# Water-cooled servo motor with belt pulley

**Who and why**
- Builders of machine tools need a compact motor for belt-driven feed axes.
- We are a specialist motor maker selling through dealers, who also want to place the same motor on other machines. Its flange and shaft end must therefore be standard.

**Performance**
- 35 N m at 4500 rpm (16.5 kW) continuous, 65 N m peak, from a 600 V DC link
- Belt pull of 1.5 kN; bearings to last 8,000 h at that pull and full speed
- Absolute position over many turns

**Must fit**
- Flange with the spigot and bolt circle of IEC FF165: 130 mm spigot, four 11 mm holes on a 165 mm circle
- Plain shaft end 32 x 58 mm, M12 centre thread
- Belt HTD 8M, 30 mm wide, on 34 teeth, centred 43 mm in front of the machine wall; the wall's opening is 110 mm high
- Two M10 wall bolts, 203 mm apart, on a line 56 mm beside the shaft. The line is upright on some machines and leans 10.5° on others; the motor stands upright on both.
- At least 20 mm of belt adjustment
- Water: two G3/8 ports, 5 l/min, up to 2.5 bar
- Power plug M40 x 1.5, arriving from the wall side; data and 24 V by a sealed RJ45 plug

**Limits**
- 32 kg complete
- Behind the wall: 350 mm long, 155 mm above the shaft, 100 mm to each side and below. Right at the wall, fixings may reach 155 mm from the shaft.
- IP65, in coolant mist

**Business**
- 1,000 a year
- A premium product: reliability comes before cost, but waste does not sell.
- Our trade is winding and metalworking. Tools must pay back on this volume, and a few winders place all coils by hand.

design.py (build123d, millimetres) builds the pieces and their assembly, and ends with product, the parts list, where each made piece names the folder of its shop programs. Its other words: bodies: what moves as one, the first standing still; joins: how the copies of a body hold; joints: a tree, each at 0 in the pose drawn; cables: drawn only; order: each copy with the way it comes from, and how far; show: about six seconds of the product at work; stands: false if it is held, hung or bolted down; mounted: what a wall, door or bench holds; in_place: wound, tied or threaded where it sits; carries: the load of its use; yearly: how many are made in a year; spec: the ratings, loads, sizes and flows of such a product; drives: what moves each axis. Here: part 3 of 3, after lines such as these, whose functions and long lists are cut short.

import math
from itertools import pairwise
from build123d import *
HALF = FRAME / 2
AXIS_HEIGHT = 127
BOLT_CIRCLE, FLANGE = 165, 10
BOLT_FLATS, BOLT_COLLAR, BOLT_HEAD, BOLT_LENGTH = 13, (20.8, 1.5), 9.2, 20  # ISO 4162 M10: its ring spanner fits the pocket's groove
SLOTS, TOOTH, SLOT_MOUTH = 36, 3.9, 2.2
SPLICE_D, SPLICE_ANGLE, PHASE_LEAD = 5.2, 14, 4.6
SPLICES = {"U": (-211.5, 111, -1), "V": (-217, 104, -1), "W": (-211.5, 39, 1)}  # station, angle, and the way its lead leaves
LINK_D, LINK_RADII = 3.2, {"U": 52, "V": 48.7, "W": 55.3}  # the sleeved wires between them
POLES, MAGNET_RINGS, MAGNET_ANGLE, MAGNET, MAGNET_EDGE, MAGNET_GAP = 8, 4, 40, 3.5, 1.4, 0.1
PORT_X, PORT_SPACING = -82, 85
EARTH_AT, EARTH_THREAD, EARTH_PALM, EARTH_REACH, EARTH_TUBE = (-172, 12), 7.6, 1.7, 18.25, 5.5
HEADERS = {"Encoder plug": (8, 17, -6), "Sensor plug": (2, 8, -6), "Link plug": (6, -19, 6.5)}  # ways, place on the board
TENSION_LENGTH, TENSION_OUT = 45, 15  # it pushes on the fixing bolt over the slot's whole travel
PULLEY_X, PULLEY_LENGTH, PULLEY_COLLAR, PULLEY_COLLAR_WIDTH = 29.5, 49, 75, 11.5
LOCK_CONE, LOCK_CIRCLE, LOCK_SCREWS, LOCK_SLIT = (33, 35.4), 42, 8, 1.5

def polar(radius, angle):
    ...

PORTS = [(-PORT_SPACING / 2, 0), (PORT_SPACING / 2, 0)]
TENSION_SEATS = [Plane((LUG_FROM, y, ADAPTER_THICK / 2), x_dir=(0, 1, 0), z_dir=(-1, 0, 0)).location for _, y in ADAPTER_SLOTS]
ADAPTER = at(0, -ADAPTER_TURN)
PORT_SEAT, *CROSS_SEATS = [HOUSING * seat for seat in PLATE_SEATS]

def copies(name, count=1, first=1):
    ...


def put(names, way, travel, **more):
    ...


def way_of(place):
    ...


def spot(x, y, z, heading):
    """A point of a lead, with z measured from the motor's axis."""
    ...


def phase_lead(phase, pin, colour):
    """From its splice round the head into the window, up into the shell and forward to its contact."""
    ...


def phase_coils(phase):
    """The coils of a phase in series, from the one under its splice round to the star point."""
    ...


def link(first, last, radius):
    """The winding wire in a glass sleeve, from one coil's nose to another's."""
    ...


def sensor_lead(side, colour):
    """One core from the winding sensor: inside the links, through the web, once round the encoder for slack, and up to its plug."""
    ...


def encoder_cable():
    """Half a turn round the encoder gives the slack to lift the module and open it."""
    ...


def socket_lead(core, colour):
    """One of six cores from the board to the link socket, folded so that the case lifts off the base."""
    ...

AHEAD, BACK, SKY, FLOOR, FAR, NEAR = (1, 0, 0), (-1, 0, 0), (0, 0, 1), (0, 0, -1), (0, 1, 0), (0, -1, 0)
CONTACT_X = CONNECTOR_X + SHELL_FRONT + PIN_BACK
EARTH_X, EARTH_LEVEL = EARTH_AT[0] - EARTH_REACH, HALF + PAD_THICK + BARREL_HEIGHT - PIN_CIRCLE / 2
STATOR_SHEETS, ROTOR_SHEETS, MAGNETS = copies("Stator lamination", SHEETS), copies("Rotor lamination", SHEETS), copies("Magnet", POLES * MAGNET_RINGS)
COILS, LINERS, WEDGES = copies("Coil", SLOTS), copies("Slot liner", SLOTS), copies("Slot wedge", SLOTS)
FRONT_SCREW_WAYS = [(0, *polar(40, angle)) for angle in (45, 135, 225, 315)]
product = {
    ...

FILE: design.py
    # 48 turns a phase give 58 V per 1000 rpm and 0.95 N m/A: 37 A rated, 70 A peak
    "drives": [{"joint": "shaft", "by": ["Coil-1", "Magnet-1"], "rated": 35, "peak": 65, "speed": 4500 * 6, "brake": False}],
    # Power: 600 V link of the inverter outside, 37 A rated and 70 A peak, through the M40 contacts U, V, W and 6 mm2 leads to the star-connected coils.
    # Earth: the fourth contact, by a 6 mm2 lead to a screw of its own in the housing. The two brake contacts stay free: there is no brake.
    # Signals: 24 V, 0.15 A from the drive through the link socket to the board, which makes 5 V for the encoder and 3.3 V for itself.
    # The encoder's cable and the winding sensor's twin lead end on the board; the drive stops the motor on overheating or safe torque off.
    "cables": [
        phase_lead("U", 2, "red plastic"),
        phase_lead("V", 1, "blue plastic"),
        phase_lead("W", 0, "black plastic"),
        *[link(a, b, LINK_RADII[phase]) for phase in SPLICES for a, b in pairwise(phase_coils(phase))],
        *[link(a, b, LINK_RADII["U"]) for a, b in pairwise(sorted(phase_coils(phase)[-1] % SLOTS for phase in SPLICES))],  # the star point
        {"d": PHASE_LEAD, "finish": "#7fae2a plastic", "through": [
            spot(EARTH_X, EARTH_AT[1], HALF + EARTH_TUBE / 2, BACK), spot(EARTH_X - 14.5, EARTH_AT[1] / 2, (HALF + EARTH_TUBE / 2 + EARTH_LEVEL) / 2, (0, -0.45, 1)),
            spot(EARTH_X, 0, EARTH_LEVEL, AHEAD), spot(CONTACT_X, 0, EARTH_LEVEL, AHEAD)]},
        encoder_cable(),
        sensor_lead(1, "yellow plastic"),
        sensor_lead(-1, "green plastic"),
        *[socket_lead(core, colour) for core, colour in enumerate(("red", "black", "green", "yellow", "white", "blue"))],
    ],
    "order": [
        {"group": "stator", "steps": [
            {"put": STATOR_SHEETS[:1]},
            *[put(sheet, BACK, 2) for sheet in STATOR_SHEETS[1:]],
            put(LINERS, AHEAD, 140),
            {"put": COILS, "in_place": "wound"},  # wound on a former and drawn in through the slots' mouths
            put(WEDGES, AHEAD, 165),
            put("Winding sensor-1", BACK, 10),
            *[put(splice, (0, *polar(1, angle + SPLICE_ANGLE / 2)), 10) for splice, (_, angle, _) in zip(copies("Splice", 3), SPLICES.values())],
            {"put": copies("Lacing", 2), "in_place": "tied"},
        ]},
        {"group": "core", "steps": [{"put": ROTOR_SHEETS[:1]}, *[put(sheet, BACK, 2) for sheet in ROTOR_SHEETS[1:]]]},
        {"group": "rotor", "steps": [
            {"put": ["Shaft-1"]},
            *[put(piece, BACK, 175) for piece in ("Balance ring-1", "@core", "Balance ring-2")],
            put("Core circlip-1", BACK, 35),
            *[put(magnet, (0, *polar(1, 360 * k / POLES)), 10) for k, magnet in enumerate(MAGNETS)],
            {"put": ["Bandage-1"], "in_place": "wound"},
            put(["Rear bearing inner-1", "Rear bearing outer-1"], BACK, 25),
            put("Rear circlip-1", BACK, 8),
        ]},
        {"group": "carrier", "steps": [{"put": ["Seal carrier-1"]}, put("Shaft seal-1", AHEAD, 10), put("Carrier ring-1", BACK, 8)]},
        {"group": "locking set", "steps": [{"put": ["Locking ring outer-1"]}, put("Locking ring inner-1", AHEAD, 18), put(copies("Locking screw", LOCK_SCREWS), AHEAD, 22)]},
        {"group": "pulley", "steps": [{"put": ["Pulley-1"]}, put("Guide flange-1", AHEAD, 6), put(copies("Guide screw", 2), AHEAD, 10), put("@locking set", AHEAD, 46)]},
        {"group": "drive end", "steps": [
            {"put": ["Front shield-1"]},
            put(["Front bearing outer-1", "Front bearing inner-1"], BACK, 50),
            put("Bore circlip-1", BACK, 32),
            put("Register ring-1", BACK, 18),
            put("@rotor", BACK, 130),
            put("Front circlip-1", AHEAD, 82),
            put("@carrier", AHEAD, 75),
            put(copies("Carrier screw", 4), AHEAD, 20),
            put("@pulley", AHEAD, 32),  # while the shaft's rear end is free to be backed, so that no force goes through the bearings or the encoder
        ]},
        {"group": "rear end", "steps": [{"put": ["Rear shield-1"]}, put("Register ring-2", AHEAD, 20), put("Web grommet-1", BACK, 50), put("Wave spring-1", AHEAD, 25)]},
        {"group": "contacts", "steps": [{"put": ["Contact insert-1"]}, put(copies("Power contact", 4) + copies("Brake contact", 2), BACK, 40)]},
        {"group": "mouth", "steps": [{"put": ["Connector mouth-1"]}, put("Mouth ring-1", AHEAD, 18), put("Shell ring-1", BACK, 15), put("@contacts", BACK, 32)]},
        {"group": "connector", "steps": [{"put": ["Connector shell-1"]}, put("@mouth", AHEAD, 30)]},
        {"group": "pad", "steps": [{"put": ["Connector pad-1"]}, put("Pad ring-1", FLOOR, 5), put("Pad ring-2", SKY, 5)]},
        {"group": "board", "steps": [{"put": ["Interface board-1"]}, put([f"{name}-1" for name in HEADERS], BACK, 5)]},
        {"group": "case", "steps": [{"put": ["Module case-1"]}, put("Link socket-1", FAR, 10)]},
        {"group": "module", "steps": [
            {"put": ["Module base-1"]},
            put("Module grommet-1", SKY, 22),
            put("Module gasket-1", SKY, 12),
            put("@board", BACK, 20),
            put(copies("Board screw", 2), BACK, 20),
            put("@case", SKY, 35),
            put(copies("Case screw", 3), FLOOR, 12),
            put("Module ring-1", FLOOR, 20),
        ]},
        {"group": "adapter", "steps": [{"put": ["Adapter plate-1"]}, *[put(copies(name, 2), way_of(ADAPTER * TENSION_SEATS[0]), TENSION_LENGTH - TENSION_OUT + 2) for name in ("Tension screw", "Lock nut")]]},
        {"group": "ports", "steps": [{"put": ["Port plate-1"]}, put(copies("Port ring", 2), FLOOR, 6)]},
        {"put": ["Housing-1"]},
        put("Window grommet-1", SKY, 14),
        put("@stator", AHEAD, 180),
        put("Stator pin-1", SKY, 14),
        put("@ports", SKY, 10),
        put(copies("Port screw", 4), SKY, 15),
        put(copies("Bonded seal", 2), SKY, 5),
        put(copies("Coolant fitting", 2), SKY, 15),
        *[put(names, way_of(seat), 20) for k, seat in enumerate(CROSS_SEATS) for names in (f"Passage ring-{k + 1}", f"Cross plate-{k + 1}", copies("Plate screw", 4, 4 * k + 1))],
        put(["Dowel-1", *copies("Channel ring", 8)], AHEAD, 10),
        put("@drive end", AHEAD, 200),
        *[{"put": [name], "path": [[26, 0, 0], list(way)]} for name, way in zip(copies("Front screw", 4), FRONT_SCREW_WAYS)],
        put(["Dowel-2", *copies("Turn ring", 4)], BACK, 10),
        put("@rear end", BACK, 25),
        put(copies("Rear screw", 4), BACK, 65),
        put("Earth terminal-1", SKY, 10),
        put("Earth washer-1", SKY, 10),
        put("Earth screw-1", SKY, 12),
        put("@pad", SKY, 12),
        put("@connector", SKY, 12),
        put(copies("Connector screw", 4), SKY, 32),
        put(["Encoder body-1", "Encoder shaft-1"], BACK, 58),
        put("Encoder screw-1", BACK, 72),
        put("@module", SKY, 20),
        put(copies("Module screw", 4), SKY, 50),
        put("Cover ring-1", BACK, 5),
        put("Rear cover-1", BACK, 10),
        put(copies("Cover screw", 4), BACK, 22),
        put("@adapter", AHEAD, PULLEY_X + PULLEY_LENGTH + 2),
        *[{"put": [name], "path": [[-BOLT_LENGTH - 0.4, 0, 0], [0, y, -z]]} for name, (_, y, z) in zip(copies("Flange bolt", 4), FRONT_SCREW_WAYS)],
    ],
    "show": [{"move": {"shaft": 180}, "seconds": 1.2}, {"move": {"shaft": 0}, "seconds": 1}, {"move": {"shaft": 1080}, "seconds": 2.6, "steady": True}, {"move": {"shaft": 720}, "seconds": 1.2}],
    "carries": [{"on": ["Pulley-1"], "newtons": 1500, "way": [0, -1, 0]}],
    "stands": False,
    "mounted": ["Adapter plate-1"],
    "spec": {
        "grams": 32000, "volts": 600, "watts": 16500, "ip": 65,
        "mates": [["Front shield-1", f"PCD {BOLT_CIRCLE}"], ["Port plate-1", "G3/8"], ["Shaft-1", "M12"]],
        "loads": [{"joint": "shaft", "newton_metres": 65}],
        "flows": [{"of": "water", "bar": 2.5, "bore": 7, **{end: [PORT_X, y, AXIS_HEIGHT + HALF + 15] for end, (y, _) in zip(("in", "out"), PORTS)}}],
    },
}
